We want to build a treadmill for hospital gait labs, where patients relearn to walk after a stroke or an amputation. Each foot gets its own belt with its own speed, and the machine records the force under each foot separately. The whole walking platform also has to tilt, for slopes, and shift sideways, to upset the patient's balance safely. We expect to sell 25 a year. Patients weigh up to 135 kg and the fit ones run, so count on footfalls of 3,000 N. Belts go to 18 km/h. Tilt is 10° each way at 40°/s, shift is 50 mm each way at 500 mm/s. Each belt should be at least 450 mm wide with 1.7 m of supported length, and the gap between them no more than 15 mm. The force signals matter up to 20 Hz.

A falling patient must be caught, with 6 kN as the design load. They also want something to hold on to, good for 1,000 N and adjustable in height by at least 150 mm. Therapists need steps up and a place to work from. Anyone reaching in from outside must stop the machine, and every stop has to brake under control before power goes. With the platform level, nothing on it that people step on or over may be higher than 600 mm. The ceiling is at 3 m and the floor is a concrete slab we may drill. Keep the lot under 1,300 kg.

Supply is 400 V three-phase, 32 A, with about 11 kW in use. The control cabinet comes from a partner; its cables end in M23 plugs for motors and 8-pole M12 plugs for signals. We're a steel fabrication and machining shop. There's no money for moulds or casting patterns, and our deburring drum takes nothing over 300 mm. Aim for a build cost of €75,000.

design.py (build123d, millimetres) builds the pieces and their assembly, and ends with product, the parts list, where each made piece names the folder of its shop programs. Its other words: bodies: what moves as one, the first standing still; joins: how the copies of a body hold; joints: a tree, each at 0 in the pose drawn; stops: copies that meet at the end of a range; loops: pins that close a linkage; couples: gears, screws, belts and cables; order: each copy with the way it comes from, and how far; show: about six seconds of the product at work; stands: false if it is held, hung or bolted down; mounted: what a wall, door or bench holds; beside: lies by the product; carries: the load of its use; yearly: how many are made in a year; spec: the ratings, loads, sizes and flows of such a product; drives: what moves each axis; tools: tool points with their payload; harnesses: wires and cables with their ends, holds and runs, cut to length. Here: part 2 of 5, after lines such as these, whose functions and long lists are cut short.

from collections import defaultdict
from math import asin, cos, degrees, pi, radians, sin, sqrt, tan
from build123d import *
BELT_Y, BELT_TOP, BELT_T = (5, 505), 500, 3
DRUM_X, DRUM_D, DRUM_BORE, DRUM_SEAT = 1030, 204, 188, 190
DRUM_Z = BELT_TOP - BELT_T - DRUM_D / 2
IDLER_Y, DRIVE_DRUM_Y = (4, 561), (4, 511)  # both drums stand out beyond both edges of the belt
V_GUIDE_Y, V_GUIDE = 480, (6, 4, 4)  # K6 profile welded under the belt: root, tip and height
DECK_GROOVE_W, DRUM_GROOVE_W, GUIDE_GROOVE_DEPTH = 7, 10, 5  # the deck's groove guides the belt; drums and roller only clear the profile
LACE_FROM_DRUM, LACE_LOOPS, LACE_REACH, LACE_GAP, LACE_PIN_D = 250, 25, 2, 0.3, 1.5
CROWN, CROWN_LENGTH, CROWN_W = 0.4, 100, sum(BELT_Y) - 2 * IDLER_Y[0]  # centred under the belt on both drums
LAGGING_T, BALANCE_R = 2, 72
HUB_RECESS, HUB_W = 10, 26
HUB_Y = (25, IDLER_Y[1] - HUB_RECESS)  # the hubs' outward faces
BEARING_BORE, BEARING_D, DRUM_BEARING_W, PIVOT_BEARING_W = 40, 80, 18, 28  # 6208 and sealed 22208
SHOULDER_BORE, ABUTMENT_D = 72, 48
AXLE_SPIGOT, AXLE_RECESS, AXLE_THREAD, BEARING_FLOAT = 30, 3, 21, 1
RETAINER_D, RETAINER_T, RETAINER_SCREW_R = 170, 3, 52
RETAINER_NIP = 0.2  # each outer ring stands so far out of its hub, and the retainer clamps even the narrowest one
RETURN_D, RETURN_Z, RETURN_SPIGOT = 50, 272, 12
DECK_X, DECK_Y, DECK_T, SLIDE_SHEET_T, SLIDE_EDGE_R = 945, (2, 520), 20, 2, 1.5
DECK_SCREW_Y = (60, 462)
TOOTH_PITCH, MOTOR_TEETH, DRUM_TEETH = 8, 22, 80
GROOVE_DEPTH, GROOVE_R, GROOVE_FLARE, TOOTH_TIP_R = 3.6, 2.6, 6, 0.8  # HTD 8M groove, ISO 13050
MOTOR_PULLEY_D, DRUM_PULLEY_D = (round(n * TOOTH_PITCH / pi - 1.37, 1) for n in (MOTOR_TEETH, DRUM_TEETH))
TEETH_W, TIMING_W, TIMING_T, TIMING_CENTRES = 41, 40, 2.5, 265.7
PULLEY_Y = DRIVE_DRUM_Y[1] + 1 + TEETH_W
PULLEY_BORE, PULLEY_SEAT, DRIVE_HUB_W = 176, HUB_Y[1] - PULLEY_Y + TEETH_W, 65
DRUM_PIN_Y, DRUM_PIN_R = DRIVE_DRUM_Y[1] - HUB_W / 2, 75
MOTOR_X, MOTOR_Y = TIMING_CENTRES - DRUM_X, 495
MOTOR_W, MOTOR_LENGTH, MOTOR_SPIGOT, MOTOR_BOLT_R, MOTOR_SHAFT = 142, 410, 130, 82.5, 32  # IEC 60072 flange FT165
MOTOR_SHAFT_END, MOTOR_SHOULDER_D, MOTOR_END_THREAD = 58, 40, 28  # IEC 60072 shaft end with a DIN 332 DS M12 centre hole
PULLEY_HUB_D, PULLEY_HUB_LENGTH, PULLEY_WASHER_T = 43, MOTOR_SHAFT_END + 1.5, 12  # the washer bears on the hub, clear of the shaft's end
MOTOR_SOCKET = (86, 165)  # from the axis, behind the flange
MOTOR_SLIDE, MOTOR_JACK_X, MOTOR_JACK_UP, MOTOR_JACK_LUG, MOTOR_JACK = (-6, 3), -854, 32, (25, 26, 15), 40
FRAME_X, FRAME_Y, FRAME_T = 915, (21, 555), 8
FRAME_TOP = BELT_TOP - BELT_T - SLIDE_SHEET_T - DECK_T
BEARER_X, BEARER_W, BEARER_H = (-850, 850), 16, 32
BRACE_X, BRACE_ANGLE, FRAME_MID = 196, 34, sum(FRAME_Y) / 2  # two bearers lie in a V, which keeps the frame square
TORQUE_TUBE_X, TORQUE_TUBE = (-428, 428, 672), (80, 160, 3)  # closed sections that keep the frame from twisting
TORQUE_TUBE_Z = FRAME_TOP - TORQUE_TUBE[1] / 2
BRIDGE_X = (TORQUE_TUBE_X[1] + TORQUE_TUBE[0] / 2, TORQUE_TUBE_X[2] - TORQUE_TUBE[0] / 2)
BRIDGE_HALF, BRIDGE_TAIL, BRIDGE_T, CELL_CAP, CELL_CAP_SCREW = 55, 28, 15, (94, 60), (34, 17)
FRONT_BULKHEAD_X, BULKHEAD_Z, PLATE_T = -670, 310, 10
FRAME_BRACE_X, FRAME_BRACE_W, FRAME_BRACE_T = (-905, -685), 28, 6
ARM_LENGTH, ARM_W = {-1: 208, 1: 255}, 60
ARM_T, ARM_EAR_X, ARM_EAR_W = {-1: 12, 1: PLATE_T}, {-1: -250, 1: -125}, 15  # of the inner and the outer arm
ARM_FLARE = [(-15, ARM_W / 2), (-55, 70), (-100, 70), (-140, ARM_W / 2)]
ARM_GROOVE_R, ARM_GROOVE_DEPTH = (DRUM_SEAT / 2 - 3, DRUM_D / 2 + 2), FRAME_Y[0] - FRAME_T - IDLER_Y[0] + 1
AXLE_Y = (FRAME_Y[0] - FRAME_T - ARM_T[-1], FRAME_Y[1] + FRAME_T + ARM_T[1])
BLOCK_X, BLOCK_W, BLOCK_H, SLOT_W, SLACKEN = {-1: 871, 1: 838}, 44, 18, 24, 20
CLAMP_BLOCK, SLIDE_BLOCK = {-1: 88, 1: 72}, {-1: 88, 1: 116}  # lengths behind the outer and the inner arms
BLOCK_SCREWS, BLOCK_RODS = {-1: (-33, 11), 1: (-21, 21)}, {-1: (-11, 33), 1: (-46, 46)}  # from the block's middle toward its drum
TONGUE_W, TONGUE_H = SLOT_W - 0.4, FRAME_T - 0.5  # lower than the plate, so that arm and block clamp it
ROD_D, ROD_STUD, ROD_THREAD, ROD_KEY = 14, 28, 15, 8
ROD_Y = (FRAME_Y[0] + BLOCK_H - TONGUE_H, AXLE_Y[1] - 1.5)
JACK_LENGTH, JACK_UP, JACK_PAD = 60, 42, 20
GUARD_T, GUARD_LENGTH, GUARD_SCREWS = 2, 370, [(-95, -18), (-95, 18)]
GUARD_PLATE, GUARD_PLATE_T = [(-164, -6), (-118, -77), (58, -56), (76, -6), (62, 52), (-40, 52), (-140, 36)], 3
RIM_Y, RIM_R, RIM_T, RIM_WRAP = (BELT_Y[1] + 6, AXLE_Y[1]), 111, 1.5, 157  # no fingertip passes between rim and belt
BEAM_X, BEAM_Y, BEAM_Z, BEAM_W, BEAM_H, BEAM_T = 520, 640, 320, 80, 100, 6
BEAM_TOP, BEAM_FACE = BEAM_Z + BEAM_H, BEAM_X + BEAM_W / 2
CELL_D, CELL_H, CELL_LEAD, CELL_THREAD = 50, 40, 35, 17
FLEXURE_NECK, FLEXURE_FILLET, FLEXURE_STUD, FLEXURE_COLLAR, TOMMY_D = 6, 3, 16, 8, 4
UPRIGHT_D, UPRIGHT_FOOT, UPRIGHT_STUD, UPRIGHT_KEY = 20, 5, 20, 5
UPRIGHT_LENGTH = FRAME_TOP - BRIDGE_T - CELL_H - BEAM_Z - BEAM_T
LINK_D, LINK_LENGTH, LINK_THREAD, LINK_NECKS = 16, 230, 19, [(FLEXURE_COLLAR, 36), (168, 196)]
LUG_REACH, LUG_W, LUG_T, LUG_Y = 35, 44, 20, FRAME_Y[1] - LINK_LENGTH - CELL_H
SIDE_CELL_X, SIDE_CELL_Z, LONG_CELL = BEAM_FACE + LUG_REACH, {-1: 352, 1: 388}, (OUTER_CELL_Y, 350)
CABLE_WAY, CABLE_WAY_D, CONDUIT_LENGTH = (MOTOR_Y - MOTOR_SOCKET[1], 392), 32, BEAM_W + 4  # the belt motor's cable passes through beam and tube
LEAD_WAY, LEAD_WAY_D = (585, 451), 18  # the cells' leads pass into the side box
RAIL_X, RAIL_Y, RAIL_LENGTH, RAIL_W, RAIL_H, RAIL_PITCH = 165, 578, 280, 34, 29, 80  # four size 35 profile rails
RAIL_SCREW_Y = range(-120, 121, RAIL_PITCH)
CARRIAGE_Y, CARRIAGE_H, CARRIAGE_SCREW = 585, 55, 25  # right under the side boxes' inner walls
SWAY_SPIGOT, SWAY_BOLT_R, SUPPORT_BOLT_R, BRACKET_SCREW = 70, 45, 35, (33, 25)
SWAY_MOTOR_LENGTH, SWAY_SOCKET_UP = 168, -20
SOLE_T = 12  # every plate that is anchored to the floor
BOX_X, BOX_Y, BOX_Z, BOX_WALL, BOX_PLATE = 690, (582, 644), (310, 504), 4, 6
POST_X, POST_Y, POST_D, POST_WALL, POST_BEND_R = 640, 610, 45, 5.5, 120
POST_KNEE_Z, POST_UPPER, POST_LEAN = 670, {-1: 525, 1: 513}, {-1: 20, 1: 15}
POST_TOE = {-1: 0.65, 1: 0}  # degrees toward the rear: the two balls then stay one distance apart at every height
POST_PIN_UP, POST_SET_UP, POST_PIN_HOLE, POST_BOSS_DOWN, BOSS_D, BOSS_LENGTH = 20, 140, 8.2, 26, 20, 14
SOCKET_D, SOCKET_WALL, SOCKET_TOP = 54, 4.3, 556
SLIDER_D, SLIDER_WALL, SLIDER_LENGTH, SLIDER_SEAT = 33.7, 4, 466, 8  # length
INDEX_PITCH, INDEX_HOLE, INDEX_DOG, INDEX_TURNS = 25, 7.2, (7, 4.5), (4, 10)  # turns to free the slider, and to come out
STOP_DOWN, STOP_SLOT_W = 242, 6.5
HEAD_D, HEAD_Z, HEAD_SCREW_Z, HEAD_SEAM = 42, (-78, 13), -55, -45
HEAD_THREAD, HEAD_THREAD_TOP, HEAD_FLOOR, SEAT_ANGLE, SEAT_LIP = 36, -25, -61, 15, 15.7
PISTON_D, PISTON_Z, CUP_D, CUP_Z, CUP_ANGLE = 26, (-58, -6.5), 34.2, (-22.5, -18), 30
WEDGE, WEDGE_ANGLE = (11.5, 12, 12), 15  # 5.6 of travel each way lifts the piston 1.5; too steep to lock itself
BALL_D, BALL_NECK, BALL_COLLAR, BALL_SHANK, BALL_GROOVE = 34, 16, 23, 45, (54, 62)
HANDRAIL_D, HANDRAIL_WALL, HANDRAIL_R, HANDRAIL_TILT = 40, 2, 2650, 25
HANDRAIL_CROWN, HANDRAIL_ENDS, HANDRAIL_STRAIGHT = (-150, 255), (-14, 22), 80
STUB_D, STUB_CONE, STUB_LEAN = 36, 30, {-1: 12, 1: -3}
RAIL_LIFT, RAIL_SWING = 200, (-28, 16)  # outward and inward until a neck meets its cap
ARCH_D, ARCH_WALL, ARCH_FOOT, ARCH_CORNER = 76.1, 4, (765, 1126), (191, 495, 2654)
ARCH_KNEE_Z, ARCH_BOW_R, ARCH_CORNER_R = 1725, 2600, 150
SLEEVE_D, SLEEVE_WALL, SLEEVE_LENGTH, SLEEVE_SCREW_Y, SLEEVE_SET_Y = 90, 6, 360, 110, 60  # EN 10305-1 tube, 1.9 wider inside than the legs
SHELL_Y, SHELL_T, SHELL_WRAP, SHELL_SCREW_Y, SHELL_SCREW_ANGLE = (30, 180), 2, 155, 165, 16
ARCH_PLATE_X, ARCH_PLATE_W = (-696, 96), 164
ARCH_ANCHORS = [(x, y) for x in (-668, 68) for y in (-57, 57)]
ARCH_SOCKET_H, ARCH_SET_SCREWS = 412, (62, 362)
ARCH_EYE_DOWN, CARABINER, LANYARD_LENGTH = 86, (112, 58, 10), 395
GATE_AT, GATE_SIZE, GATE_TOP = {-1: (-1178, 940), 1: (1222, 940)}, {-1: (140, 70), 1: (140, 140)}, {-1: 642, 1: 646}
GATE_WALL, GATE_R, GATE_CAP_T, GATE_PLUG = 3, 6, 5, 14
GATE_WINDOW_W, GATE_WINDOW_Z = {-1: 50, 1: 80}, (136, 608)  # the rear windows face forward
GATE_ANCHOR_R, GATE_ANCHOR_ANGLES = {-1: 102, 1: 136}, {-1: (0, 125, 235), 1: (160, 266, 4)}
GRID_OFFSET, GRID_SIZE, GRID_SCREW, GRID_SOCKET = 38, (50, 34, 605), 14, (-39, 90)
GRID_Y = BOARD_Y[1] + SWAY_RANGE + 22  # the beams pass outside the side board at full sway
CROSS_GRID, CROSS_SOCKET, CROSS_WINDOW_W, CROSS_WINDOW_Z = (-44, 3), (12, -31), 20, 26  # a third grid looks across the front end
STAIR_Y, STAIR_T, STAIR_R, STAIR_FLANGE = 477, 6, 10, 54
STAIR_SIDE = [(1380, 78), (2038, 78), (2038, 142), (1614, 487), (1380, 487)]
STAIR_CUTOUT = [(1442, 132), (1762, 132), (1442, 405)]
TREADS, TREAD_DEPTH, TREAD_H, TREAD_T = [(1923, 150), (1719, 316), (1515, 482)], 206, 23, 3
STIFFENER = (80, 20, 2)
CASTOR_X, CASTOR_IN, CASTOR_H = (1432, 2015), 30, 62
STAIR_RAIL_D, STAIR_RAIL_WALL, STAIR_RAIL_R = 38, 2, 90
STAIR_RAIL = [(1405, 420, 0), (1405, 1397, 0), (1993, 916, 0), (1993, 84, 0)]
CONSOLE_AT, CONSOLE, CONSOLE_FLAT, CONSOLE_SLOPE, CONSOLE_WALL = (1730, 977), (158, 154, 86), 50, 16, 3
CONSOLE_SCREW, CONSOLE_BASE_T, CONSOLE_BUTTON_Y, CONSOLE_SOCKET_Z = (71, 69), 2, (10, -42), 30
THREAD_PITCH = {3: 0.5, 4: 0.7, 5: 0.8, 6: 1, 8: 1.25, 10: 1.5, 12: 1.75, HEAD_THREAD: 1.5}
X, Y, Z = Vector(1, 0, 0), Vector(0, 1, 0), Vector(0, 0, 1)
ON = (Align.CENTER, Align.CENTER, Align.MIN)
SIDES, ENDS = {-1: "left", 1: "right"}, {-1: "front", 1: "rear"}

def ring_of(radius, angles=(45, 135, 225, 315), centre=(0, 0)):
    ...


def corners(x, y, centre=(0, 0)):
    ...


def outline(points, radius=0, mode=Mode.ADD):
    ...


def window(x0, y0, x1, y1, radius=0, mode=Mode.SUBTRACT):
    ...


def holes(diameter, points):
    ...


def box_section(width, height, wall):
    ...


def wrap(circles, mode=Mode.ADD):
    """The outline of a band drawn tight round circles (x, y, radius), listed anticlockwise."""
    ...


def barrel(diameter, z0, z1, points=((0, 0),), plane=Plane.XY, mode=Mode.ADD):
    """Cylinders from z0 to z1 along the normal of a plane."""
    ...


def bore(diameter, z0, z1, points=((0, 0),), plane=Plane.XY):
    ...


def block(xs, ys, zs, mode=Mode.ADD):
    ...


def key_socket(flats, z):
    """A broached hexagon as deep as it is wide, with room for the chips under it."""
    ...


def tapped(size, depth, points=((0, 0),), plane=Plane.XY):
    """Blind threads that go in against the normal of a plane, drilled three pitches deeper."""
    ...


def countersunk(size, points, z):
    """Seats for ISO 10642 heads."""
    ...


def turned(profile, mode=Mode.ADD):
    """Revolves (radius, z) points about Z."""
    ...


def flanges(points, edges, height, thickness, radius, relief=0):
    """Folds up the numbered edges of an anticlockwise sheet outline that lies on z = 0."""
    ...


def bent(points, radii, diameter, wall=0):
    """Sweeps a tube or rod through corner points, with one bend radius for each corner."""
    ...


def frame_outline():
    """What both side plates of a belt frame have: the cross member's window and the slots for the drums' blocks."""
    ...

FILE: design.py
def make_inner_plate():  # each beam passes through it with its lugs
    with BuildPart() as plate:
        with BuildSketch():
            frame_outline()
            for e in ENDS:
                window(e * (BEAM_X - BEAM_W / 2 - 6), BEAM_Z - 6, e * (SIDE_CELL_X + LUG_W / 2 + 6), BEAM_TOP + 7, 8)
            holes(RETURN_SPIGOT + 0.4, [(0, RETURN_Z)])
        extrude(amount=FRAME_T / 2, both=True)
    return plate.part


def make_outer_plate():
    with BuildPart() as plate:
        with BuildSketch():
            frame_outline()
            for e in ENDS:  # the top of the beam's window catches the frame if a flexure breaks
                window(e * (BEAM_X - BEAM_W / 2 - 6), BEAM_Z - 6, e * (BEAM_FACE + 6), BEAM_TOP + 2, 4)
                window(e * 255, 340, e * 370, 430, 16)
                holes(LEAD_WAY_D, [(e * LEAD_WAY[0], LEAD_WAY[1])])
                holes(12, [(e * SIDE_CELL_X, SIDE_CELL_Z[e])])
            holes(19, ring_of(MOTOR_BOLT_R, centre=(MOTOR_X, DRUM_Z)))  # for the motor's screws
            holes(90, [(MOTOR_X, DRUM_Z)])  # to guide the pulley onto the shaft and screw it tight
            holes(9, [(0, RETURN_Z)])
        extrude(amount=FRAME_T / 2, both=True)
    return plate.part


def make_deck_bearer():
    with BuildPart() as bearer:
        with BuildSketch():  # the outer end is cut back over the timing belt
            outline([(FRAME_Y[0], 0), (FRAME_Y[0], -BEARER_H), (BELT_Y[1], -BEARER_H), (BELT_Y[1] + 2, -16), (FRAME_Y[1], -16), (FRAME_Y[1], 0)])
        extrude(amount=BEARER_W / 2, both=True)
        bore(8, 0, BEARER_H, [(y, 0) for y in DECK_SCREW_Y], Plane.XZ)
    return bearer.part


def make_deck_brace():
    slope, stretch, w = tan(radians(BRACE_ANGLE)), 1 / cos(radians(BRACE_ANGLE)), BEARER_W / 2
    half = (FRAME_Y[1] - FRAME_MID) * stretch
    with BuildPart() as brace:
        with BuildSketch():
            outline([(x, y - x * slope) for x, y in ((-w, -half), (w, -half), (w, half), (-w, half))])
            holes(8, [(0, (y - FRAME_MID) * stretch) for y in DECK_SCREW_Y])
        extrude(amount=BEARER_H / 2, both=True)
    return brace.part


def make_frame_brace():  # a cross under the motor, which keeps the drive end from racking sideways
    (front, rear), w = FRAME_BRACE_X, FRAME_BRACE_W
    with BuildPart() as brace:
        with BuildSketch() as cross:
            for inner, outer in ((front, rear - w), (rear - w, front)):
                outline([(inner, FRAME_Y[0]), (inner + w, FRAME_Y[0]), (outer + w, MOTOR_Y), (outer, MOTOR_Y)])
            fillet(cross.vertices().filter_by_position(Axis.X, front + 2 * w, rear - 2 * w), FRAME_BRACE_T)
        extrude(amount=FRAME_BRACE_T / 2, both=True)
    return brace.part


def make_load_bridge(long):
    """The cell and its lead's boss pass through it. A short one lies against a side plate, a long one between two torque tubes."""
    near, far = BEAM_X - BRIDGE_X[0], BRIDGE_X[1] - BEAM_X
    with BuildPart() as bridge:
        with BuildSketch():
            window(-near, -BRIDGE_HALF if long else -LUG_REACH, near, BRIDGE_HALF, mode=Mode.ADD)
            if long:
                window(0, -BRIDGE_TAIL, far, BRIDGE_TAIL, mode=Mode.ADD)
            holes(CELL_D + 3, [(0, 0)])
            window(-8, 0, 8, CELL_LEAD + 4, 5)
            holes(8, corners(*CELL_CAP_SCREW))
        extrude(amount=BRIDGE_T / 2, both=True)
    return bridge.part


def make_cell_cap():
    with BuildPart() as cap:
        Box(*CELL_CAP, BRIDGE_T, align=ON)
        countersunk(12, [(0, 0)], BRIDGE_T)
        countersunk(8, corners(*CELL_CAP_SCREW), BRIDGE_T)
    return cap.part


def make_front_bulkhead():
    with BuildPart() as bulkhead:
        with BuildSketch():
            window(FRAME_Y[0], BULKHEAD_Z, FRAME_Y[1], FRAME_TOP, mode=Mode.ADD)
            window(RIM_Y[0], DRUM_Z - RIM_R, FRAME_Y[1], BULKHEAD_Z, mode=Mode.ADD)  # two tabs close the drive guard
            window(DECK_Y[1] + 2, FRAME_TOP, RIM_Y[1] - 2, FRAME_TOP + DECK_T, mode=Mode.ADD)
            window(60, 345, 230, 440, 25)
            window(270, 345, 450, 440, 25)
        extrude(amount=PLATE_T / 2, both=True)
        tapped(4, 12, plane=Plane((sum(RIM_Y) / 2, DRUM_Z - RIM_R, 0), z_dir=-Y))
    return bulkhead.part


def make_torque_tube():
    with BuildPart() as tube:
        with BuildSketch(Plane.XZ.offset(-FRAME_Y[1])):
            box_section(*TORQUE_TUBE)
        extrude(amount=FRAME_Y[1] - FRAME_Y[0])
        bore(CABLE_WAY_D, -BEAM_W, BEAM_W, [(y, z - TORQUE_TUBE_Z) for y, z in (CABLE_WAY, LONG_CELL)], Plane.YZ)
    return tube.part

def make_motor_plate():  # it also walls off the timing belt
    front, rear, bearer = 45 - DRUM_X, FRONT_BULKHEAD_X - PLATE_T / 2, BEARER_W / 2 + 0.2
    middle, travel = (MOTOR_X + sum(MOTOR_SLIDE) / 2, DRUM_Z), MOTOR_SLIDE[1] - MOTOR_SLIDE[0]
    with BuildPart() as plate:
        with BuildSketch():
            outline([(front, DRUM_Z - 100), (rear, DRUM_Z - RIM_R), (rear, FRAME_TOP), (front, FRAME_TOP)])
            holes(DRUM_D + 8, [(-DRUM_X, DRUM_Z)])
            window(BEARER_X[0] - bearer, FRAME_TOP - BEARER_H, BEARER_X[0] + bearer, FRAME_TOP)
            with Locations(middle):
                SlotCenterToCenter(travel, MOTOR_SPIGOT + 0.4, mode=Mode.SUBTRACT)
            with Locations(*ring_of(MOTOR_BOLT_R, centre=middle)):
                SlotCenterToCenter(travel, 11, mode=Mode.SUBTRACT)
            holes(ROD_D + 2, [(-BLOCK_X[-1] - x, DRUM_Z) for x in BLOCK_RODS[-1]])
        extrude(amount=PLATE_T / 2, both=True)
    return plate.part


def make_motor_jack_lug():
    with BuildPart() as lug:
        Box(*MOTOR_JACK_LUG)
        Hole(5)
    return lug.part


def flexure_body(diameter, length, necks, far_end):
    """A necked rod whose M12 stud goes into the load cell at z = 0; far_end goes on from the body's other end."""
    r = diameter / 2
    with BuildSketch(Plane.XZ) as section:
        outline([(0, -FLEXURE_STUD), (4.8, -FLEXURE_STUD), (6, 1.2 - FLEXURE_STUD), (6, -3), (4.7, -3), (4.7, 0), (r, 0),
                 (r, length - 0.5), (r - 0.5, length), *[(x, length + z) for x, z in far_end]])
        for z0, z1 in necks:
            window(FLEXURE_NECK / 2, z0, diameter, z1, FLEXURE_FILLET)
    revolve(section.sketch, Axis.Z)
    bore(TOMMY_D, -r, r, [(0, FLEXURE_COLLAR / 2)], Plane.XZ)


def make_upright_flexure():  # a key in its foot holds it while the nut is tightened
    end = UPRIGHT_LENGTH + UPRIGHT_STUD
    stud = [(3.9, 0), (3.9, 3), (5, 3), (5, UPRIGHT_STUD - 1), (4, UPRIGHT_STUD), (0, UPRIGHT_STUD)]
    with BuildPart() as flexure:
        flexure_body(UPRIGHT_D, UPRIGHT_LENGTH, [(FLEXURE_COLLAR, UPRIGHT_LENGTH - UPRIGHT_FOOT)], stud)
        key_socket(UPRIGHT_KEY, end)
    return flexure.part


def make_level_flexure():  # a tommy bar at each end keeps the tightening torque out of the necks
    with BuildPart() as flexure:
        flexure_body(LINK_D, LINK_LENGTH, LINK_NECKS, [(0, 0)])
        tapped(10, LINK_THREAD, plane=Plane.XY.offset(LINK_LENGTH))
        bore(TOMMY_D, -LINK_D, LINK_D, [(0, LINK_NECKS[1][1] + FLEXURE_COLLAR / 2)], Plane.XZ)
    return flexure.part


def arm_holes(end, pattern):
    return [(BLOCK_X[end] - DRUM_X + x, 0) for x in pattern[end]]


def arm_outline(end, way):
    with BuildSketch() as shape:
        Circle(ARM_W / 2)
        window(-ARM_LENGTH[end], -ARM_W / 2, 0, ARM_W / 2, mode=Mode.ADD)
        if way < 0:  # deep where its groove leaves only a web
            outline(ARM_FLARE + [(x, -y) for x, y in reversed(ARM_FLARE)])
        if end > 0:  # an ear for the jack screw on each edge, so that it serves both belts
            window(ARM_EAR_X[way], -JACK_UP - 9, ARM_EAR_X[way] + ARM_EAR_W, JACK_UP + 9, 2, Mode.ADD)
    return shape.sketch


def arm_groove():
    """The drum's rim runs in it, and so reaches under the belt's inner edge."""
    with BuildSketch() as groove:
        Circle(ARM_GROOVE_R[1])
        Circle(ARM_GROOVE_R[0], mode=Mode.SUBTRACT)
        outline([(0, 0), *ring_of(DRUM_D, (120, 180, 240))], mode=Mode.INTERSECT)
    return groove.sketch


def arm_blank(end, way):
    """The axle's spigot lies in a recess and is screwed tight."""
    extrude(arm_outline(end, way), ARM_T[way], dir=Z)
    bore(AXLE_SPIGOT, 0, AXLE_RECESS)
    countersunk(10, [(0, 0)], ARM_T[way])


def make_drum_arm(end, outer):
    """Two rods pass through the outer arm and clamp the inner one, whose own face can't be reached between the belts."""
    way = 1 if outer else -1
    with BuildPart() as arm:
        arm_blank(end, way)
        bore(ROD_D + 0.5 if outer else 10, 0, ARM_T[way], arm_holes(end, BLOCK_RODS))
        if outer:
            countersunk(10, arm_holes(end, BLOCK_SCREWS), PLATE_T)
        else:
            extrude(arm_groove(), ARM_GROOVE_DEPTH, dir=Z, mode=Mode.SUBTRACT)
        if end > 0:
            bore(6, ARM_EAR_X[way], ARM_EAR_X[way] + ARM_EAR_W, [(i * JACK_UP, ARM_T[way] / 2) for i in (-1, 1)], Plane.YZ)
        elif outer:
            bore(6, 0, PLATE_T, GUARD_SCREWS)
    return arm.part


def make_clamp_rod():
    r, length, relief = ROD_D / 2, ROD_Y[1] - ROD_Y[0], ROD_THREAD - ROD_STUD
    with BuildPart() as rod:
        turned([(0, -ROD_STUD), (4, -ROD_STUD), (5, 1 - ROD_STUD), (5, relief), (3.9, relief), (3.9, relief + 3), (5, relief + 3),
                (5, 0), (r, 0), (r, length - 1), (r - 1, length), (0, length)])
        key_socket(ROD_KEY, length)
    return rod.part


def make_drive_guard():
    r = RIM_R + RIM_T
    with BuildPart() as guard:
        with BuildSketch():
            Circle(r)
            window(-GUARD_LENGTH, -r, 0, FRAME_TOP - DRUM_Z, mode=Mode.ADD)  # one flat plate closes the whole side
            window(-r, BOX_Z[1] - DRUM_Z - 8, r, r)  # clears the side board
            holes(6.6, GUARD_SCREWS)
            holes(12, [(0, 0)])
        extrude(amount=GUARD_T / 2, both=True)
    return guard.part


def make_guard_plate():
    with BuildSketch() as slot:
        Circle(62)
        Circle(55, mode=Mode.SUBTRACT)
        outline([(0, 0), *ring_of(90, (-45, 0, 40))], mode=Mode.INTERSECT)
    with BuildPart() as plate:
        with BuildSketch():
            outline(GUARD_PLATE, 4)
            add(slot.sketch, mode=Mode.SUBTRACT)
            holes(BEARING_D, [(0, 0)])
            holes(6.6, GUARD_SCREWS)
        extrude(amount=GUARD_PLATE_T / 2, both=True)
    return plate.part


def make_guard_rim():
    """A strip that lies on z = 0 under the timing belt and is rolled up round the drum's pulley."""
    r = RIM_R + RIM_T
    with BuildPart() as rim:
        with BuildSketch(Plane.XZ):
            with Locations((0, r)):
                Circle(r)
                Circle(RIM_R, mode=Mode.SUBTRACT)
            outline([(0, r), *ring_of(2 * r, (-90, 0, RIM_WRAP - 90), (0, r))], mode=Mode.INTERSECT)
            window(-GUARD_LENGTH, 0, 0, RIM_T, mode=Mode.ADD)
        extrude(amount=(RIM_Y[1] - RIM_Y[0]) / 2, both=True)
        bore(5, 0, RIM_T, [(-DRUM_X - FRONT_BULKHEAD_X, 0)])
    return rim.part


def make_arm_block(end, outer):  # its tongue runs in the frame's slot
    length = (CLAMP_BLOCK if outer else SLIDE_BLOCK)[end]
    with BuildPart() as nut:
        block((-length / 2, length / 2), (-BLOCK_W / 2, BLOCK_W / 2), (-BLOCK_H, -TONGUE_H))
        block((-length / 2, length / 2), (-TONGUE_W / 2, TONGUE_W / 2), (-TONGUE_H, 0))
        if outer:
            bore(10, -BLOCK_H, 0, [(x, 0) for x in BLOCK_SCREWS[end]])
        if end < 0 or not outer:
            bore(ROD_D + 0.5 if outer else 10.5, -BLOCK_H, 0, [(x, 0) for x in BLOCK_RODS[end]])
    return nut.part


def make_jack_pad():
    with BuildPart() as pad:
        Box(JACK_PAD, JACK_PAD, PLATE_T, align=ON)
    return pad.part


def axle_shoulders():
    """The outer bearing is clamped against its shoulder; the inner one floats."""
    return HUB_Y[0] + DRUM_BEARING_W + BEARING_FLOAT, HUB_Y[1] - DRUM_BEARING_W + RETAINER_NIP


def make_axle():
    r, seat, (low, high) = AXLE_SPIGOT / 2 - 0.03, BEARING_BORE / 2 - 0.009, axle_shoulders()  # g6 seats
    inner, outer = AXLE_Y[0] + ARM_T[-1], AXLE_Y[1] - ARM_T[1] - 0.5
    first, last = inner - AXLE_RECESS + 0.5, outer + AXLE_RECESS
    with BuildPart() as axle:
        turned([(0, first), (r - 0.5, first), (r, first + 0.5), (r, inner), (seat - 1, inner), (seat, inner + 1), (seat, low),
                (ABUTMENT_D / 2, low), (ABUTMENT_D / 2, high),
                (seat, high), (seat, outer - 1), (seat - 1, outer), (r, outer), (r, last - 0.5), (r - 0.5, last), (0, last)])
        for z, way in ((first, -Z), (last, Z)):
            tapped(10, AXLE_THREAD, plane=Plane((0, 0, z), z_dir=way))
    return axle.part


def make_axle_sleeve():
    with BuildPart() as sleeve:
        barrel(ABUTMENT_D, 0, AXLE_Y[1] - PLATE_T - IDLER_Y[1] + HUB_RECESS - RETAINER_NIP)
        Hole(BEARING_BORE / 2 + 0.1)
    return sleeve.part


def crown(r, length):
    return [(r - CROWN, 0), (r, CROWN_LENGTH), (r, CROWN_W - CROWN_LENGTH), (r - CROWN, CROWN_W), (r - CROWN, length)]


def drum_groove(start=IDLER_Y[0]):
    """Both flanks of the groove that clears the belt's V-guide, measured from start."""
    return [V_GUIDE_Y - start + i * DRUM_GROOVE_W / 2 for i in (-1, 1)]


def guide_groove(diameter, flanks):
    r, floor = diameter / 2, diameter / 2 - GUIDE_GROOVE_DEPTH
    turned([(floor, flanks[0]), (r + 1, flanks[0]), (r + 1, flanks[1]), (floor, flanks[1])], Mode.SUBTRACT)


def drum_tube(r, length, outer_seat, grooved):
    bore_r, seat, inner_seat = DRUM_BORE / 2, DRUM_SEAT / 2, HUB_Y[0] + HUB_W - IDLER_Y[0]
    turned([(seat + 1, 0), *crown(r, length), (seat + 1, length), (seat, length - 1), (seat, length - outer_seat),
            (bore_r, length - outer_seat), (bore_r, inner_seat), (seat, inner_seat), (seat, 1)])
    if grooved:
        guide_groove(DRUM_D, drum_groove())


def make_idler_drum(grooved=True):
    with BuildPart() as drum:
        drum_tube(DRUM_D / 2, IDLER_Y[1] - IDLER_Y[0], HUB_RECESS + HUB_W, grooved)
    return drum.part


def make_drive_drum(grooved=True):
    with BuildPart() as drum:
        drum_tube(DRUM_D / 2 - LAGGING_T, DRIVE_DRUM_Y[1] - DRIVE_DRUM_Y[0], DRIVE_DRUM_Y[1] - HUB_Y[1] + DRIVE_HUB_W, grooved)
        bore(8, -DRUM_D, DRUM_D, [(0, DRUM_PIN_Y - DRIVE_DRUM_Y[0])], Plane.XZ)  # pinned to the drive hub
    return drum.part


def hub_bore(width):
    """Bearing seat, shoulder and the retainer's threads, from the face z = 0 down."""
    r, depth = BEARING_D / 2 - 0.02, DRUM_BEARING_W - RETAINER_NIP  # P6 seat: in aluminium it stays tight over 40 K of warming
    turned([(0, 0), (r + 1, 0), (r, -1), (r, -depth), (SHOULDER_BORE / 2, -depth),
            (SHOULDER_BORE / 2, -width), (0, -width)], Mode.SUBTRACT)
    tapped(6, 12, ring_of(RETAINER_SCREW_R))
    tapped(8, 16, ring_of(BALANCE_R, range(0, 360, 60)))  # for balancing screws


def make_drum_hub():
    r = DRUM_SEAT / 2 + 0.05  # shrunk into the drum
    with BuildPart() as hub:
        turned([(0, 0), (r - 1, 0), (r, -1), (r, 2 - HUB_W), (r - 0.5, -HUB_W), (0, -HUB_W)])
        hub_bore(HUB_W)
    return hub.part


def groove_points(tip):
    """One flank of a groove on +x: the floor's centre, both ends of the straight flank, and the centre of the tip's rounding."""
    centre, along = Vector(tip - GROOVE_DEPTH + GROOVE_R, 0), X.rotate(Axis.Z, GROOVE_FLARE)
    normal = Z.cross(along)
    start = centre + normal * (GROOVE_R + TOOTH_TIP_R)
    run = sqrt((tip - TOOTH_TIP_R) ** 2 - start.dot(normal) ** 2) - start.dot(along)
    return centre, centre + normal * GROOVE_R, centre + normal * GROOVE_R + along * run, start + along * run


def tooth_grooves(diameter, teeth, z0, z1):
    centre, low, high, rounding = groove_points(diameter / 2)
    floor, land = centre - GROOVE_R * X, rounding.normalized() * diameter / 2
    with BuildSketch() as groove:
        with BuildLine():
            TangentArc(floor, low, tangent=Y)
            Line(low, high)
            TangentArc(high, land, tangent=high - low)
            Polyline(land, land + X, (land.X + 1, 0))
            mirror(about=Plane.XZ)
        make_face()
    with BuildSketch(Plane.XY.offset(z0)) as grooves:
        with PolarLocations(0.0, teeth, 180 / teeth):
            add(groove.sketch)
    extrude(grooves.sketch, z1 - z0, dir=Z, mode=Mode.SUBTRACT)


def make_drive_hub():  # shrunk into the drum, and into the pulley
    r, seat = DRUM_SEAT / 2 + 0.05, PULLEY_BORE / 2 + 0.05
    with BuildPart() as hub:
        turned([(0, 0), (seat - 0.5, 0), (seat, -2), (seat, -PULLEY_SEAT), (r, -PULLEY_SEAT),
                (r, 2 - DRIVE_HUB_W), (r - 0.5, -DRIVE_HUB_W), (0, -DRIVE_HUB_W)])
        hub_bore(DRIVE_HUB_W)
        bore(2 * DRUM_PIN_R - 20, -DRIVE_HUB_W, -HUB_W - 4)
        for way in (-Y, Y):
            bore(8, DRUM_PIN_R - 2, DRUM_D, plane=Plane((0, 0, DRUM_PIN_Y - HUB_Y[1]), z_dir=way))
    return hub.part


def make_drum_pulley():
    r, tip = PULLEY_BORE / 2, DRUM_PULLEY_D / 2
    with BuildPart() as pulley:
        turned([(r, 0), (tip, 0), (tip, -TEETH_W), (r + 1, -TEETH_W), (r, 1 - TEETH_W)])
        tooth_grooves(DRUM_PULLEY_D, DRUM_TEETH, -TEETH_W, 0)
    return pulley.part


def make_pulley_washer():
    with BuildPart() as washer:
        barrel(PULLEY_HUB_D, 0, PULLEY_WASHER_T)
        countersunk(12, [(0, 0)], PULLEY_WASHER_T)
    return washer.part


def make_bearing_retainer():
    with BuildPart() as retainer:
        with BuildSketch():
            Circle(RETAINER_D / 2)
            holes(60, [(0, 0)])
            holes(6.6, ring_of(RETAINER_SCREW_R))
            holes(8, ring_of(RETAINER_SCREW_R, (0, 90, 180, 270)))
        extrude(amount=RETAINER_T)
    return retainer.part


def deck_screws():
    on_brace = lambda y: BRACE_X + (FRAME_MID - y) * tan(radians(BRACE_ANGLE))
    return [(x, y) for y in DECK_SCREW_Y for x in (BEARER_X[0], -on_brace(y), on_brace(y), BEARER_X[1])]


def deck_outline(inner=DECK_Y[0]):
    """The outer corners are cut back to clear the timing belt."""
    half = [(DECK_X, inner), (DECK_X, BELT_Y[1]), (BEARER_X[1], DECK_Y[1])]
    outline(half + [(-x, y) for x, y in reversed(half)], 5)


def deck_groove():
    return [V_GUIDE_Y + i * DECK_GROOVE_W / 2 for i in (-1, 1)]


def make_deck():
    with BuildPart() as deck:
        with BuildSketch():
            deck_outline()
        extrude(amount=DECK_T)
        countersunk(8, deck_screws(), DECK_T)
        block((-DECK_X, DECK_X), deck_groove(), (DECK_T + SLIDE_SHEET_T - GUIDE_GROOVE_DEPTH, DECK_T), Mode.SUBTRACT)
    return deck.part


def make_slide_sheet():  # the waxed face that the belt runs on
    with BuildPart() as sheet:
        with BuildSketch():
            window(-DECK_X, DECK_Y[0], DECK_X, deck_groove()[0], 5, Mode.ADD)
        extrude(amount=SLIDE_SHEET_T)
        fillet(sheet.edges().group_by(Axis.Z)[-1], SLIDE_EDGE_R)
        bore(20, 0, SLIDE_SHEET_T, deck_screws())
    return sheet.part


def make_slide_strip():  # the belt's V-guide runs between it and the slide sheet
    with BuildPart() as strip:
        with BuildSketch():
            deck_outline(deck_groove()[1])
        extrude(amount=SLIDE_SHEET_T)
        fillet(strip.edges().group_by(Axis.Z)[-1], SLIDE_EDGE_R)
    return strip.part


# Handrails

def post_axis(end):
    """The leaning part of a post, from its knee; the post's foot is the origin."""
    return Plane((0, 0, POST_KNEE_Z - BEAM_Z), X, Z.rotate(Axis.X, -POST_LEAN[end]))


def post_points(end):
    return [Vector(), post_axis(end).origin, post_axis(end).offset(POST_UPPER[end]).origin]


def make_post(side, end):  # cold-drawn EN 10305-1 tube, whose bore holds 34 +-0.2
    front = lambda down: Plane(post_axis(end).offset(POST_UPPER[end] - down).origin, z_dir=side * X)
    with BuildPart() as post:
        bent(post_points(end), [POST_BEND_R], POST_D, POST_WALL)
        bore(POST_PIN_HOLE, 0, POST_D, [(0, POST_PIN_UP)], Plane.XZ)
        bore(BOSS_D, 0, POST_D, plane=front(POST_BOSS_DOWN))
        bore(6, 0, POST_D, plane=front(STOP_DOWN))
    return post.part


def make_post_socket():
    with BuildPart() as socket:
        barrel(SOCKET_D, 0, SOCKET_TOP - BEAM_Z)
        Hole(SOCKET_D / 2 - SOCKET_WALL)
        bore(8, 0, SOCKET_D, [(0, POST_PIN_UP), (0, POST_SET_UP)], Plane.XZ)
    return socket.part


def make_clamp_boss():
    with BuildPart() as boss:
        barrel(BOSS_D, 0, BOSS_LENGTH)
        Hole(5)
    return boss.part


def index_holes():
    return [(0, -SLIDER_SEAT - POST_BOSS_DOWN - lift) for lift in range(0, RAIL_LIFT + 1, INDEX_PITCH)]


def stop_slot():
    """Its lower end meets the M6 stop screw at the top of the rail's travel."""
    length, bottom = RAIL_LIFT + 8, -SLIDER_SEAT - STOP_DOWN - RAIL_LIFT - 3
    with BuildSketch(Plane.XZ) as slot:
        with Locations((0, bottom + length / 2)):
            SlotOverall(length, STOP_SLOT_W, rotation=90)
    return slot.sketch


def make_slider_tube():  # centreless-ground tube, hard-chromed once it is welded to its head
    with BuildPart() as tube:
        barrel(SLIDER_D, -SLIDER_LENGTH, 0)
        Hole(SLIDER_D / 2 - SLIDER_WALL)
        bore(INDEX_HOLE, -SLIDER_D, 0, index_holes(), Plane.XZ)  # the lever's dog point carries the load
        extrude(stop_slot(), -SLIDER_D, mode=Mode.SUBTRACT)
    return tube.part


def make_ball_head():
    """The ball's centre is the origin. The lever's screw drives a wedge under a piston, which presses the ball into the cap's cone."""
    bottom, r, seat, spigot, room = HEAD_Z[0], HEAD_D / 2, SLIDER_D / 2 + 0.15, HEAD_THREAD / 2, PISTON_D / 2
    with BuildPart() as head:
        turned([(seat + 0.5, bottom), (r, bottom), (r, HEAD_SEAM), (spigot - 1.2, HEAD_SEAM), (spigot - 1.2, HEAD_SEAM + 3),
                (spigot, HEAD_SEAM + 3), (spigot, HEAD_THREAD_TOP - 1), (spigot - 1, HEAD_THREAD_TOP), (room + 1, HEAD_THREAD_TOP),
                (room, HEAD_THREAD_TOP - 1), (room, HEAD_FLOOR), (0, HEAD_FLOOR),
                (0, bottom + SLIDER_SEAT), (seat, bottom + SLIDER_SEAT), (seat, bottom + 0.5)])
        bore(10, 0, r, [(0, HEAD_SCREW_Z)], Plane.XZ)
    return head.part


def make_ball_cap():
    top, r, thread_r, core = HEAD_Z[1], HEAD_D / 2, HEAD_THREAD / 2, (HEAD_THREAD - THREAD_PITCH[HEAD_THREAD]) / 2
    cone = [(x, (BALL_D / 2 - x * cos(radians(SEAT_ANGLE))) / sin(radians(SEAT_ANGLE))) for x in (SEAT_LIP, core)]
    with BuildPart() as cap:
        turned([(thread_r + 0.5, HEAD_SEAM), (r, HEAD_SEAM), (r, top - 2), (r - 2, top), (SEAT_LIP, top), *cone,
                (core, HEAD_THREAD_TOP + 3), (thread_r, HEAD_THREAD_TOP + 3), (thread_r, HEAD_SEAM + 0.5)])
    return cap.part


def wedge_slope():
    return Plane((0, -WEDGE[1] / 2, HEAD_FLOOR + WEDGE[2]), X, Z.rotate(Axis.X, -WEDGE_ANGLE))


def make_clamp_wedge():
    with BuildPart() as wedge:
        with Locations((0, 0, HEAD_FLOOR)):
            Box(*WEDGE, align=ON)
        split(bisect_by=wedge_slope(), keep=Keep.BOTTOM)
    return wedge.part


def make_clamp_piston():  # its slot holds the wedge and straddles the lever's screw, which keeps both in line
    r, (bottom, top) = PISTON_D / 2 - 0.04, PISTON_Z
    cone = [((BALL_D / 2 + z * sin(radians(CUP_ANGLE))) / cos(radians(CUP_ANGLE)), z) for z in (top, CUP_Z[1])]
    with BuildPart() as piston:
        turned([(0, bottom), (r - 0.5, bottom), (r, bottom + 0.5), (r, CUP_Z[0]), (CUP_D / 2, CUP_Z[0]), (CUP_D / 2, top), *cone, (0, CUP_Z[1])])
        with BuildSketch(wedge_slope()):
            Rectangle(WEDGE[0] + 0.5, 2 * PISTON_D)
        extrude(amount=-2 * WEDGE[2], mode=Mode.SUBTRACT)
    return piston.part


def make_ball_stud():
    r, end, (low, high) = BALL_NECK / 2 - 0.025, BALL_COLLAR + BALL_SHANK, BALL_GROOVE
    with BuildPart() as stud:
        Sphere(BALL_D / 2)
        turned([(0, 0), (r, 0), (r, low), (5.5, low), (5.5, high), (r, high), (r, end - 1), (r - 1, end), (0, end)])
    return stud.part


def post_foot(side, end):
    return Plane((end * POST_X, side * POST_Y, BEAM_Z), -side * X.rotate(Axis.Z, side * POST_TOE[end]), Z)


def ball_centre(side, end):
    return post_foot(side, end).from_local_coords(post_axis(end).offset(POST_UPPER[end] - HEAD_Z[0]).origin)


def stub_meeting(end):
    """Distance from a ball to the rail's centre line along its stub, and the rail's slope to the stub's square in degrees."""
    ball = Vector(end * (ball_centre(1, 1) - ball_centre(1, -1)).length / 2 - HANDRAIL_CROWN[0], HANDRAIL_R - HANDRAIL_CROWN[1])
    ball = ball.rotate(Axis.Z, STUB_LEAN[end])
    return sqrt(HANDRAIL_R ** 2 - ball.X ** 2) - ball.Y, degrees(asin(ball.X / HANDRAIL_R))


def make_stub(end):
    height, slope = stub_meeting(end)
    with BuildPart() as stub:
        turned([(0, BALL_COLLAR), (BALL_NECK / 2 + 3, BALL_COLLAR), (STUB_D / 2, BALL_COLLAR + STUB_CONE), (STUB_D / 2, height - 11), (0, height - 11)])
        bore(HANDRAIL_D, -STUB_D, STUB_D, plane=Plane((0, 0, height - 0.1), z_dir=X.rotate(Axis.Y, slope)))
        bore(BALL_NECK, BALL_COLLAR, BALL_COLLAR + BALL_SHANK)
        bore(6, 0, STUB_D, [(0, sum(BALL_GROOVE) / 2)], Plane.XZ)
    return stub.part


def handrail_points():
    """Ends and corner of the rail in its own plane; the origin lies midway between the balls."""
    centre = Vector(HANDRAIL_CROWN[0], HANDRAIL_CROWN[1] - HANDRAIL_R)
    first, last = HANDRAIL_ENDS
    return [centre + Vector(-HANDRAIL_STRAIGHT, HANDRAIL_R).rotate(Axis.Z, -first),
            centre + Vector(0, HANDRAIL_R / cos(radians(last - first) / 2)).rotate(Axis.Z, -(first + last) / 2),
            centre + Vector(HANDRAIL_STRAIGHT, HANDRAIL_R).rotate(Axis.Z, -last)]


def make_handrail():
    with BuildPart() as rail:
        bent(handrail_points(), [HANDRAIL_R], HANDRAIL_D, HANDRAIL_WALL)
    return rail.part


# Safety arch

def arch_points(side):
    """A leg's corners, from its foot."""
    x, z = ARCH_CORNER[0] - ARCH_FOOT[0], ARCH_CORNER[2] - SOLE_T
    return [(0, 0, 0), (0, 0, ARCH_KNEE_Z - SOLE_T), (x, side * (ARCH_CORNER[1] - ARCH_FOOT[1]), z), (x, side * (2 - ARCH_FOOT[1]), z)]


def make_arch_leg(side):
    x, _, z = arch_points(side)[-1]
    with BuildPart() as leg:
        bent(arch_points(side), [ARCH_BOW_R, ARCH_CORNER_R], ARCH_D, ARCH_WALL)
        bore(11, x - ARCH_D, x, [(side * (SLEEVE_SCREW_Y - ARCH_FOOT[1]), z)], Plane.YZ)
        bore(11, 0, ARCH_D, plane=Plane((0, 0, ARCH_SET_SCREWS[0]), z_dir=X + Y))
    return leg.part


def make_arch_sleeve():
    with BuildPart() as sleeve:
        barrel(SLEEVE_D, -SLEEVE_LENGTH / 2, SLEEVE_LENGTH / 2)
        Hole(SLEEVE_D / 2 - SLEEVE_WALL)
        bore(BOSS_D, -SLEEVE_D, 0, [(0, s * y) for s in SIDES for y in (SLEEVE_SET_Y, SLEEVE_SCREW_Y)], Plane.YZ)
        for s in SIDES:
            bore(6, 0, SLEEVE_D, plane=Plane((0, 0, s * SHELL_SCREW_Y), z_dir=X.rotate(Axis.Z, SHELL_SCREW_ANGLE)))
    return sleeve.part


def shell_screws():
    """Along the shell from its middle; it has a hole at each end, so that it serves on both sides."""
    return [s * (SHELL_SCREW_Y - sum(SHELL_Y) / 2) for s in SIDES]

def make_sleeve_shell():
    """A doubler under the sleeve, rolled up from z = 0."""
    r = SLEEVE_D / 2 + SHELL_T
    with BuildPart() as shell:
        with BuildSketch(Plane.XZ):
            with Locations((0, r)):
                Circle(r)
                Circle(SLEEVE_D / 2, mode=Mode.SUBTRACT)
            outline([(0, r), *ring_of(2 * r, (-90, 0, SHELL_WRAP - 90), (0, r))], mode=Mode.INTERSECT)
        extrude(amount=(SHELL_Y[1] - SHELL_Y[0]) / 2, both=True)
        for y in shell_screws():
            bore(7, 0, SLEEVE_D, plane=Plane((0, y, r), z_dir=-Z.rotate(Axis.Y, -SHELL_SCREW_ANGLE)))
    return shell.part


def make_arch_eye():
    with BuildPart() as eye:
        with BuildSketch():
            SlotCenterToCenter(2 * ARCH_EYE_DOWN, 46, rotation=90)
            split(bisect_by=Plane((0, -SLEEVE_D / 2, 0), z_dir=-Y))
            holes(26, [(0, -ARCH_EYE_DOWN)])
        extrude(amount=PLATE_T / 2, both=True)
    return eye.part


def make_arch_plate():
    with BuildPart() as plate:
        with BuildSketch():
            window(ARCH_PLATE_X[0], -ARCH_PLATE_W / 2, ARCH_PLATE_X[1], ARCH_PLATE_W / 2, 12, Mode.ADD)
            holes(18, ARCH_ANCHORS)
        extrude(amount=SOLE_T)
    return plate.part


def make_arch_socket():
    with BuildPart() as socket:
        barrel(SLEEVE_D, 0, ARCH_SOCKET_H)
        Hole(SLEEVE_D / 2 - SLEEVE_WALL)
        bore(BOSS_D, 0, SLEEVE_D, [(0, z) for z in ARCH_SET_SCREWS], Plane.YZ)
    return socket.part


def make_arch_brace():
    tube, top = -SLEEVE_D / 2, ARCH_SOCKET_H - 4
    with BuildPart() as brace:
        with BuildSketch() as shape:
            outline([(-644, 0), (-542, 0), (-542, 62), (-122, 312), (-122, 0), (tube, 0), (tube, top), (-112, top), (-644, 98)])
            fillet(shape.vertices().filter_by(lambda v: v.Y > 0 and v.X < tube - 1), 16)
        extrude(amount=PLATE_T / 2, both=True)
    return brace.part


# Light gates

def make_gate_post(end, side=0):
    depth, width = GATE_SIZE[end]
    with BuildPart() as post:
        with BuildSketch():
            box_section(depth, width, GATE_WALL)
        extrude(amount=GATE_TOP[end] - GATE_CAP_T - SOLE_T)
        with BuildSketch(Plane.YZ):
            window(-GATE_WINDOW_W[end] / 2, GATE_WINDOW_Z[0], GATE_WINDOW_W[end] / 2, GATE_WINDOW_Z[1], 6, Mode.ADD)
        extrude(amount=depth, mode=Mode.SUBTRACT)
        if side:  # toward the other front post
            with BuildSketch(Plane.XZ):
                window(CROSS_GRID[0] - CROSS_WINDOW_W / 2, CROSS_WINDOW_Z, CROSS_GRID[0] + CROSS_WINDOW_W / 2, GATE_WINDOW_Z[1], 6, Mode.ADD)
            extrude(amount=width, dir=-side * Y, mode=Mode.SUBTRACT)
        bore(4.5, 0, depth, plane=Plane((0, 0, GATE_TOP[end] - GATE_CAP_T - GATE_PLUG / 2 - SOLE_T), z_dir=end * X))
    return post.part


def make_gate_cap(end):
    depth, width = GATE_SIZE[end]
    inset = GATE_WALL + 0.3
    with BuildPart() as cap:
        with BuildSketch():
            RectangleRounded(depth, width, GATE_R)
        extrude(amount=GATE_CAP_T)
        fillet(cap.edges().group_by(Axis.Z)[-1], 3)
        with BuildSketch():
            RectangleRounded(depth - 2 * inset, width - 2 * inset, GATE_R)
        extrude(amount=-GATE_PLUG)
        tapped(4, 12, plane=Plane((inset - depth / 2, 0, -GATE_PLUG / 2), z_dir=-X))
    return cap.part


def gate_anchors(end):
    return ring_of(GATE_ANCHOR_R[end], GATE_ANCHOR_ANGLES[end])


def grid_screws(end):
    """From the post's middle, along the belts and inward."""
    across_front = [(CROSS_GRID[0], CROSS_GRID[1] + i * GRID_SCREW) for i in (-1, 1) if end < 0]
    return [(i * GRID_SCREW - end * GRID_OFFSET, GATE_AT[end][1] - GRID_Y) for i in (-1, 1)] + across_front


def make_gate_foot(end):
    tips = [Vector(GATE_ANCHOR_R[end] + 26, y).rotate(Axis.Z, a) for a in GATE_ANCHOR_ANGLES[end] for y in (-36, 36)]
    if end > 0:
        tips.append(Vector(GATE_SIZE[end]) / 2 + (9, 9))
    with BuildPart() as foot:
        with BuildSketch():
            outline(tips, 6)
            holes(18, gate_anchors(end))
            holes(24, [(-end * (GRID_OFFSET + GRID_SOCKET[0]), GATE_AT[end][1] - GRID_Y)])  # to the floor duct
            if end < 0:
                holes(22, [(CROSS_GRID[0] - CROSS_SOCKET[1], CROSS_GRID[1] + CROSS_SOCKET[0])])
        extrude(amount=SOLE_T / 2, both=True)
        with Locations(*[Plane((x, y, i * SOLE_T / 2), z_dir=i * Z) for x, y in grid_screws(end) for i in (-1, 1)]):
            CounterSinkHole(4.5, 1.12 * 8, counter_sink_angle=90)  # on both faces: the right foot is the left one turned over
    return foot.part


# Stairs

def make_stair_side(side):
    with BuildPart() as plate:
        with BuildSketch():
            outline(STAIR_SIDE)
            outline(STAIR_CUTOUT, 28, Mode.SUBTRACT)
        extrude(amount=STAIR_T)
        flanges(STAIR_SIDE, (0,), STAIR_FLANGE, STAIR_T, STAIR_R)
        bore(11, -CASTOR_H - STAIR_T, -CASTOR_H, [(x, CASTOR_IN) for x in CASTOR_X], Plane.XZ)
        if side < 0:
            mirror(about=Plane.XY, mode=Mode.REPLACE)
    return plate.part


def tread_top():
    half = TREAD_DEPTH / 2 - 2 * TREAD_T
    return [(-half, -STAIR_Y), (half, -STAIR_Y), (half, STAIR_Y), (-half, STAIR_Y)]


def make_tread():
    with BuildPart() as tread:
        with BuildSketch():
            outline(tread_top())
            for rows, columns in ((4, 23), (3, 22)):  # staggered non-slip slots
                with GridLocations(46, 40, rows, columns):
                    SlotOverall(22, 5, mode=Mode.SUBTRACT)
        extrude(amount=TREAD_T)
        flanges(tread_top(), (1, 3), TREAD_H, TREAD_T, TREAD_T)
    return tread.part


def make_tread_stiffener():
    with BuildPart() as stiffener:
        with BuildSketch():
            box_section(*STIFFENER)
        extrude(amount=STAIR_Y, both=True)
    return stiffener.part


def make_rail_foot():
    with BuildPart() as foot:
        with BuildSketch():
            window(STAIR_RAIL[-1][0] - 28, STAIR_Y + STAIR_T, STAIR_SIDE[1][0], STAIR_Y + STAIR_T + 47, 3, Mode.ADD)
            holes(8, [(STAIR_RAIL[-1][0], STAIR_Y + STAIR_T + STAIR_RAIL_D / 2)])  # vent
        extrude(amount=STAIR_T / 2, both=True)
    return foot.part


def make_stair_rail():
    with BuildPart() as rail:
        bent(STAIR_RAIL, [STAIR_RAIL_R] * 2, STAIR_RAIL_D, STAIR_RAIL_WALL)
    return rail.part


# Stop console

def console_panel(y=0):
    """The middle of the sloping face."""
    length, _, height = CONSOLE
    drop = (length - CONSOLE_FLAT) * tan(radians(CONSOLE_SLOPE))
    return Plane((CONSOLE_FLAT / 2, y, height - drop / 2), X.rotate(Axis.Y, CONSOLE_SLOPE), Z.rotate(Axis.Y, CONSOLE_SLOPE))


def make_console_shell():
    length, width, height = CONSOLE
    with BuildPart() as room:
        Box(length - 2 * CONSOLE_WALL, width - 2 * CONSOLE_WALL, height - CONSOLE_WALL, align=ON)
        split(bisect_by=console_panel().offset(-CONSOLE_WALL), keep=Keep.BOTTOM)
    with BuildPart() as shell:
        Box(length, width, height, align=ON)
        split(bisect_by=console_panel(), keep=Keep.BOTTOM)
        fillet(shell.edges().filter_by(lambda edge: edge.center().Z > 1), 2)
        add(room.part, mode=Mode.SUBTRACT)
        barrel(12, 0, 16, corners(*CONSOLE_SCREW))
        bore(2.3, 0, 12, corners(*CONSOLE_SCREW))
        bore(22.4, -8, 1, [(0, y) for y in CONSOLE_BUTTON_Y], console_panel())  # IEC 60947-5-1 cut-outs
        bore(16.4, -length, -length / 2 + 5, [(0, CONSOLE_SOCKET_Z)], Plane.YZ)
    return shell.part


def make_console_base():
    with BuildPart() as base:
        with BuildSketch():
            RectangleRounded(*CONSOLE[:2], 2)
            holes(3.4, corners(*CONSOLE_SCREW))
        extrude(amount=-CONSOLE_BASE_T)
    return base.part


# Bought units

def raceway(r, width):
    return [(r, width / 2 - 5), (r - 2, width / 2 - 3), (r - 2, width / 2 + 3), (r, width / 2 + 5)]


def make_inner_ring(width):
    with BuildPart() as ring:
        turned([(BEARING_BORE / 2, 0), (26.5, 0), *raceway(26.5, width), (26.5, width), (BEARING_BORE / 2, width)])
    return ring.part


def make_outer_ring(width):
    """With rolling elements and seals, which stand back from the faces."""
    with BuildPart() as ring:
        turned([(26.53, 0.6), (35, 0.6), (35, 0), (BEARING_D / 2 - 1, 0), (BEARING_D / 2, 1), (BEARING_D / 2, width - 1),
                (BEARING_D / 2 - 1, width), (35, width), (35, width - 0.6), (26.53, width - 0.6), *raceway(26.53, width)[::-1]])
    return ring.part


def servo_case(width, length, flange, relief, spigot, shaft):
    """A square servo behind its flange face z = 0, with relieved corners and an encoder cap."""
    with BuildSketch() as square:
        RectangleRounded(width, width, width / 16)
    with BuildSketch() as waist:
        Rectangle(width, width)
        with Locations(*corners(width / 2, width / 2)):
            RectangleRounded(2 * relief, 2 * relief, relief / 3, mode=Mode.SUBTRACT)
    extrude(square.sketch, -flange)
    extrude(waist.sketch, -0.85 * length)
    barrel(0.88 * width, -length, 0)
    barrel(spigot - 0.03, 0, 3)
    bore(shaft + 0.06, -0.6 * length, 3)


def make_belt_motor():
    with BuildPart() as motor:
        servo_case(MOTOR_W, MOTOR_LENGTH, 16, 24, MOTOR_SPIGOT, MOTOR_SHOULDER_D)
        bore(MOTOR_SHOULDER_D + 12, -2, 3)  # the seal lies behind the shaft's shoulder
        bore(10, -16, 0, ring_of(MOTOR_BOLT_R))
        barrel(24, MOTOR_W / 2 - 1, MOTOR_SOCKET[0], [(0, -MOTOR_SOCKET[1])], Plane.YZ)
    return motor.part


def make_belt_motor_shaft():
    r, end = MOTOR_SHAFT / 2, MOTOR_SHAFT_END
    with BuildPart() as shaft:
        barrel(MOTOR_SHOULDER_D, 0.1 - 0.6 * MOTOR_LENGTH, 0)
        turned([(0, 0), (r, 0), (r, end - 1), (r - 1, end), (0, end)])
        block((11, 19), (-5, 5), (10, 55))  # DIN 6885 key 10 x 8
        tapped(12, MOTOR_END_THREAD, plane=Plane.XY.offset(end))
    return shaft.part


def make_motor_pulley():
    r, back = MOTOR_SHAFT / 2 + 0.015, MOTOR_Y - PULLEY_Y  # F7 bore
    front = back + PULLEY_HUB_LENGTH
    with BuildPart() as pulley:
        barrel(MOTOR_PULLEY_D, -TEETH_W, 0)
        tooth_grooves(MOTOR_PULLEY_D, MOTOR_TEETH, -TEETH_W, 0)
        barrel(62, 0, 1.5)
        barrel(62, -TEETH_W - 1.5, -TEETH_W)
        barrel(PULLEY_HUB_D, back, front)
        turned([(0, back), (r + 0.5, back), (r, back + 0.5), (r, front), (0, front)], Mode.SUBTRACT)
        block((0, 19.3), (-5.01, 5.01), (back, front), Mode.SUBTRACT)  # DIN 6885 keyway 10 JS9
    return pulley.part


def band(circles, thickness, width):
    with BuildSketch() as loop:
        wrap([(x, y, r + thickness) for x, y, r in circles])
        wrap(circles, Mode.SUBTRACT)
    extrude(loop.sketch, width / 2, both=True)


def make_timing_belt():  # teeth left off
    with BuildPart() as belt:
        band([(0, 0, DRUM_PULLEY_D / 2), (TIMING_CENTRES, 0, MOTOR_PULLEY_D / 2)], TIMING_T, TIMING_W)
    return belt.part


def lace_plane():
    """The belt's joint in its lower run: x along the run, z along the pin."""
    span = Vector(DRUM_X, DRUM_Z - RETURN_Z)
    along = span.normalized().rotate(Axis.Z, degrees(asin((RETURN_D - DRUM_D) / 2 / span.length)))
    return Plane(DRUM_X * X + along.cross(Z) * (DRUM_D + BELT_T) / 2 - along * LACE_FROM_DRUM, along, Z)


def make_walking_belt():
    """An open length whose laced ends mesh; the pin through them closes it."""
    wheels = [(DRUM_X, 0, DRUM_D / 2), (-DRUM_X, 0, DRUM_D / 2), (0, RETURN_Z - DRUM_Z, RETURN_D / 2)]
    width, guide, (root, tip, height) = BELT_Y[1] - BELT_Y[0], V_GUIDE_Y - sum(BELT_Y) / 2, V_GUIDE
    lace, pitch = lace_plane(), width / LACE_LOOPS
    with BuildSketch() as inside:
        wrap(wheels)
    with BuildPart() as belt:
        band(wheels, BELT_T, width)
        with BuildSketch(Plane((0, DRUM_D / 2, guide), Z, X)):
            outline([(-root / 2, -1), (root / 2, -1), (root / 2, 0), (tip / 2, height), (-tip / 2, height), (-root / 2, 0)])
        sweep(path=inside.wire())
        with BuildSketch(Plane(lace.origin - width / 2 * Z, lace.x_dir, -lace.y_dir)):
            with Locations(*[((-1) ** k * LACE_REACH, (k + 0.5) * pitch) for k in range(LACE_LOOPS)]):
                Rectangle(LACE_GAP, pitch + LACE_GAP)
            with Locations(*[(0, k * pitch) for k in range(1, LACE_LOOPS)]):
                Rectangle(2 * LACE_REACH, LACE_GAP)
        extrude(amount=BELT_T + height, both=True, mode=Mode.SUBTRACT)
        bore(LACE_PIN_D, -width / 2, width / 2, plane=lace)
    return belt.part


def make_lace_pin():
    with BuildPart() as pin:
        Cylinder(LACE_PIN_D / 2, BELT_Y[1] - BELT_Y[0])
    return pin.part


def make_lagging(outer):  # one length on each side of the drum's groove
    length = DRIVE_DRUM_Y[1] - DRIVE_DRUM_Y[0]
    with BuildPart() as lagging:
        turned(crown(DRUM_D / 2, length) + crown(DRUM_D / 2 - LAGGING_T, length)[::-1])
        split(bisect_by=Plane.XY.offset(drum_groove()[outer]), keep=Keep.TOP if outer else Keep.BOTTOM)
    return lagging.part


def make_return_axle():  # its inner end only plugs into the frame
    with BuildPart() as axle:
        barrel(15, *FRAME_Y)
        turned([(0, FRAME_Y[0] - 7), (RETURN_SPIGOT / 2 - 1, FRAME_Y[0] - 7), (RETURN_SPIGOT / 2, FRAME_Y[0] - 2), (RETURN_SPIGOT / 2, FRAME_Y[0]), (0, FRAME_Y[0])])
        bore(8, FRAME_Y[1] - 15, FRAME_Y[1])
    return axle.part


def make_return_roller():
    with BuildPart() as roller:
        barrel(RETURN_D, FRAME_Y[0] + 4, FRAME_Y[1] - 4)
        bore(15.06, *FRAME_Y)
        guide_groove(RETURN_D, drum_groove(0))
    return roller.part


def make_load_cell():
    with BuildPart() as cell:
        barrel(36, 0, CELL_H / 2)
        barrel(CELL_D, 2, CELL_H - 6)
        barrel(22, 0, CELL_H)
        barrel(10, 0, CELL_LEAD, [(0, CELL_H / 2)], Plane.YZ)
        bore(12, 0, CELL_THREAD)
        bore(12, CELL_H - CELL_THREAD, CELL_H)
    return cell.part


def rail_section(play=0.0, mode=Mode.ADD):
    w = RAIL_W / 2 + play
    half = [(w, 0), (w, 10), (w - 4, 14), (w - 4, 18), (w, 22), (w, RAIL_H - 3), (w - 3, RAIL_H + play)]
    outline(half + [(-y, z) for y, z in reversed(half)], mode=mode)


def make_profile_rail():
    with BuildPart() as rail:
        with BuildSketch(Plane.YZ):
            rail_section()
        extrude(amount=RAIL_LENGTH / 2, both=True)
        with Locations(*[(y, 0, RAIL_H) for y in RAIL_SCREW_Y]):
            CounterBoreHole(4.5, 7, 12)
    return rail.part


def make_carriage():
    with BuildPart() as carriage:
        block((-40, 40), (-35, 35), (7.5, CARRIAGE_H))
        block((-56, 56), (-33, 33), (8, CARRIAGE_H - 8))  # end caps with wipers
        with BuildSketch(Plane.YZ):
            rail_section(0.03)
        extrude(amount=60, both=True, mode=Mode.SUBTRACT)
        bore(8, CARRIAGE_H - 12, CARRIAGE_H, corners(CARRIAGE_SCREW, CARRIAGE_SCREW))
    return carriage.part


def make_sway_motor():
    with BuildPart() as motor:
        servo_case(80, SWAY_MOTOR_LENGTH, 8, 15, SWAY_SPIGOT, 19)
        bore(6.6, -8, 0, ring_of(SWAY_BOLT_R))
        barrel(24, -SWAY_MOTOR_LENGTH - 14, -SWAY_MOTOR_LENGTH, [(0, SWAY_SOCKET_UP)])
    return motor.part


def make_sway_motor_shaft():
    with BuildPart() as shaft:
        barrel(19, 0.1 - 0.6 * SWAY_MOTOR_LENGTH, 35)
        block((6, 12), (-3, 3), (8, 33))  # DIN 6885 key 6 x 6
    return shaft.part


def make_coupling():
    with BuildPart() as coupling:
        barrel(42, 0, 24)
        barrel(42, 42, 66)
        barrel(32, 24, 42)
        for z in (26, 31.5, 37):
            barrel(39, z, z + 3)
        bore(19, 0, 27)
        bore(16, 39, 66)
        block((0, 12.3), (-3, 3), (0, 27), Mode.SUBTRACT)
        block((0, 10.3), (-2.5, 2.5), (39, 66), Mode.SUBTRACT)
    return coupling.part
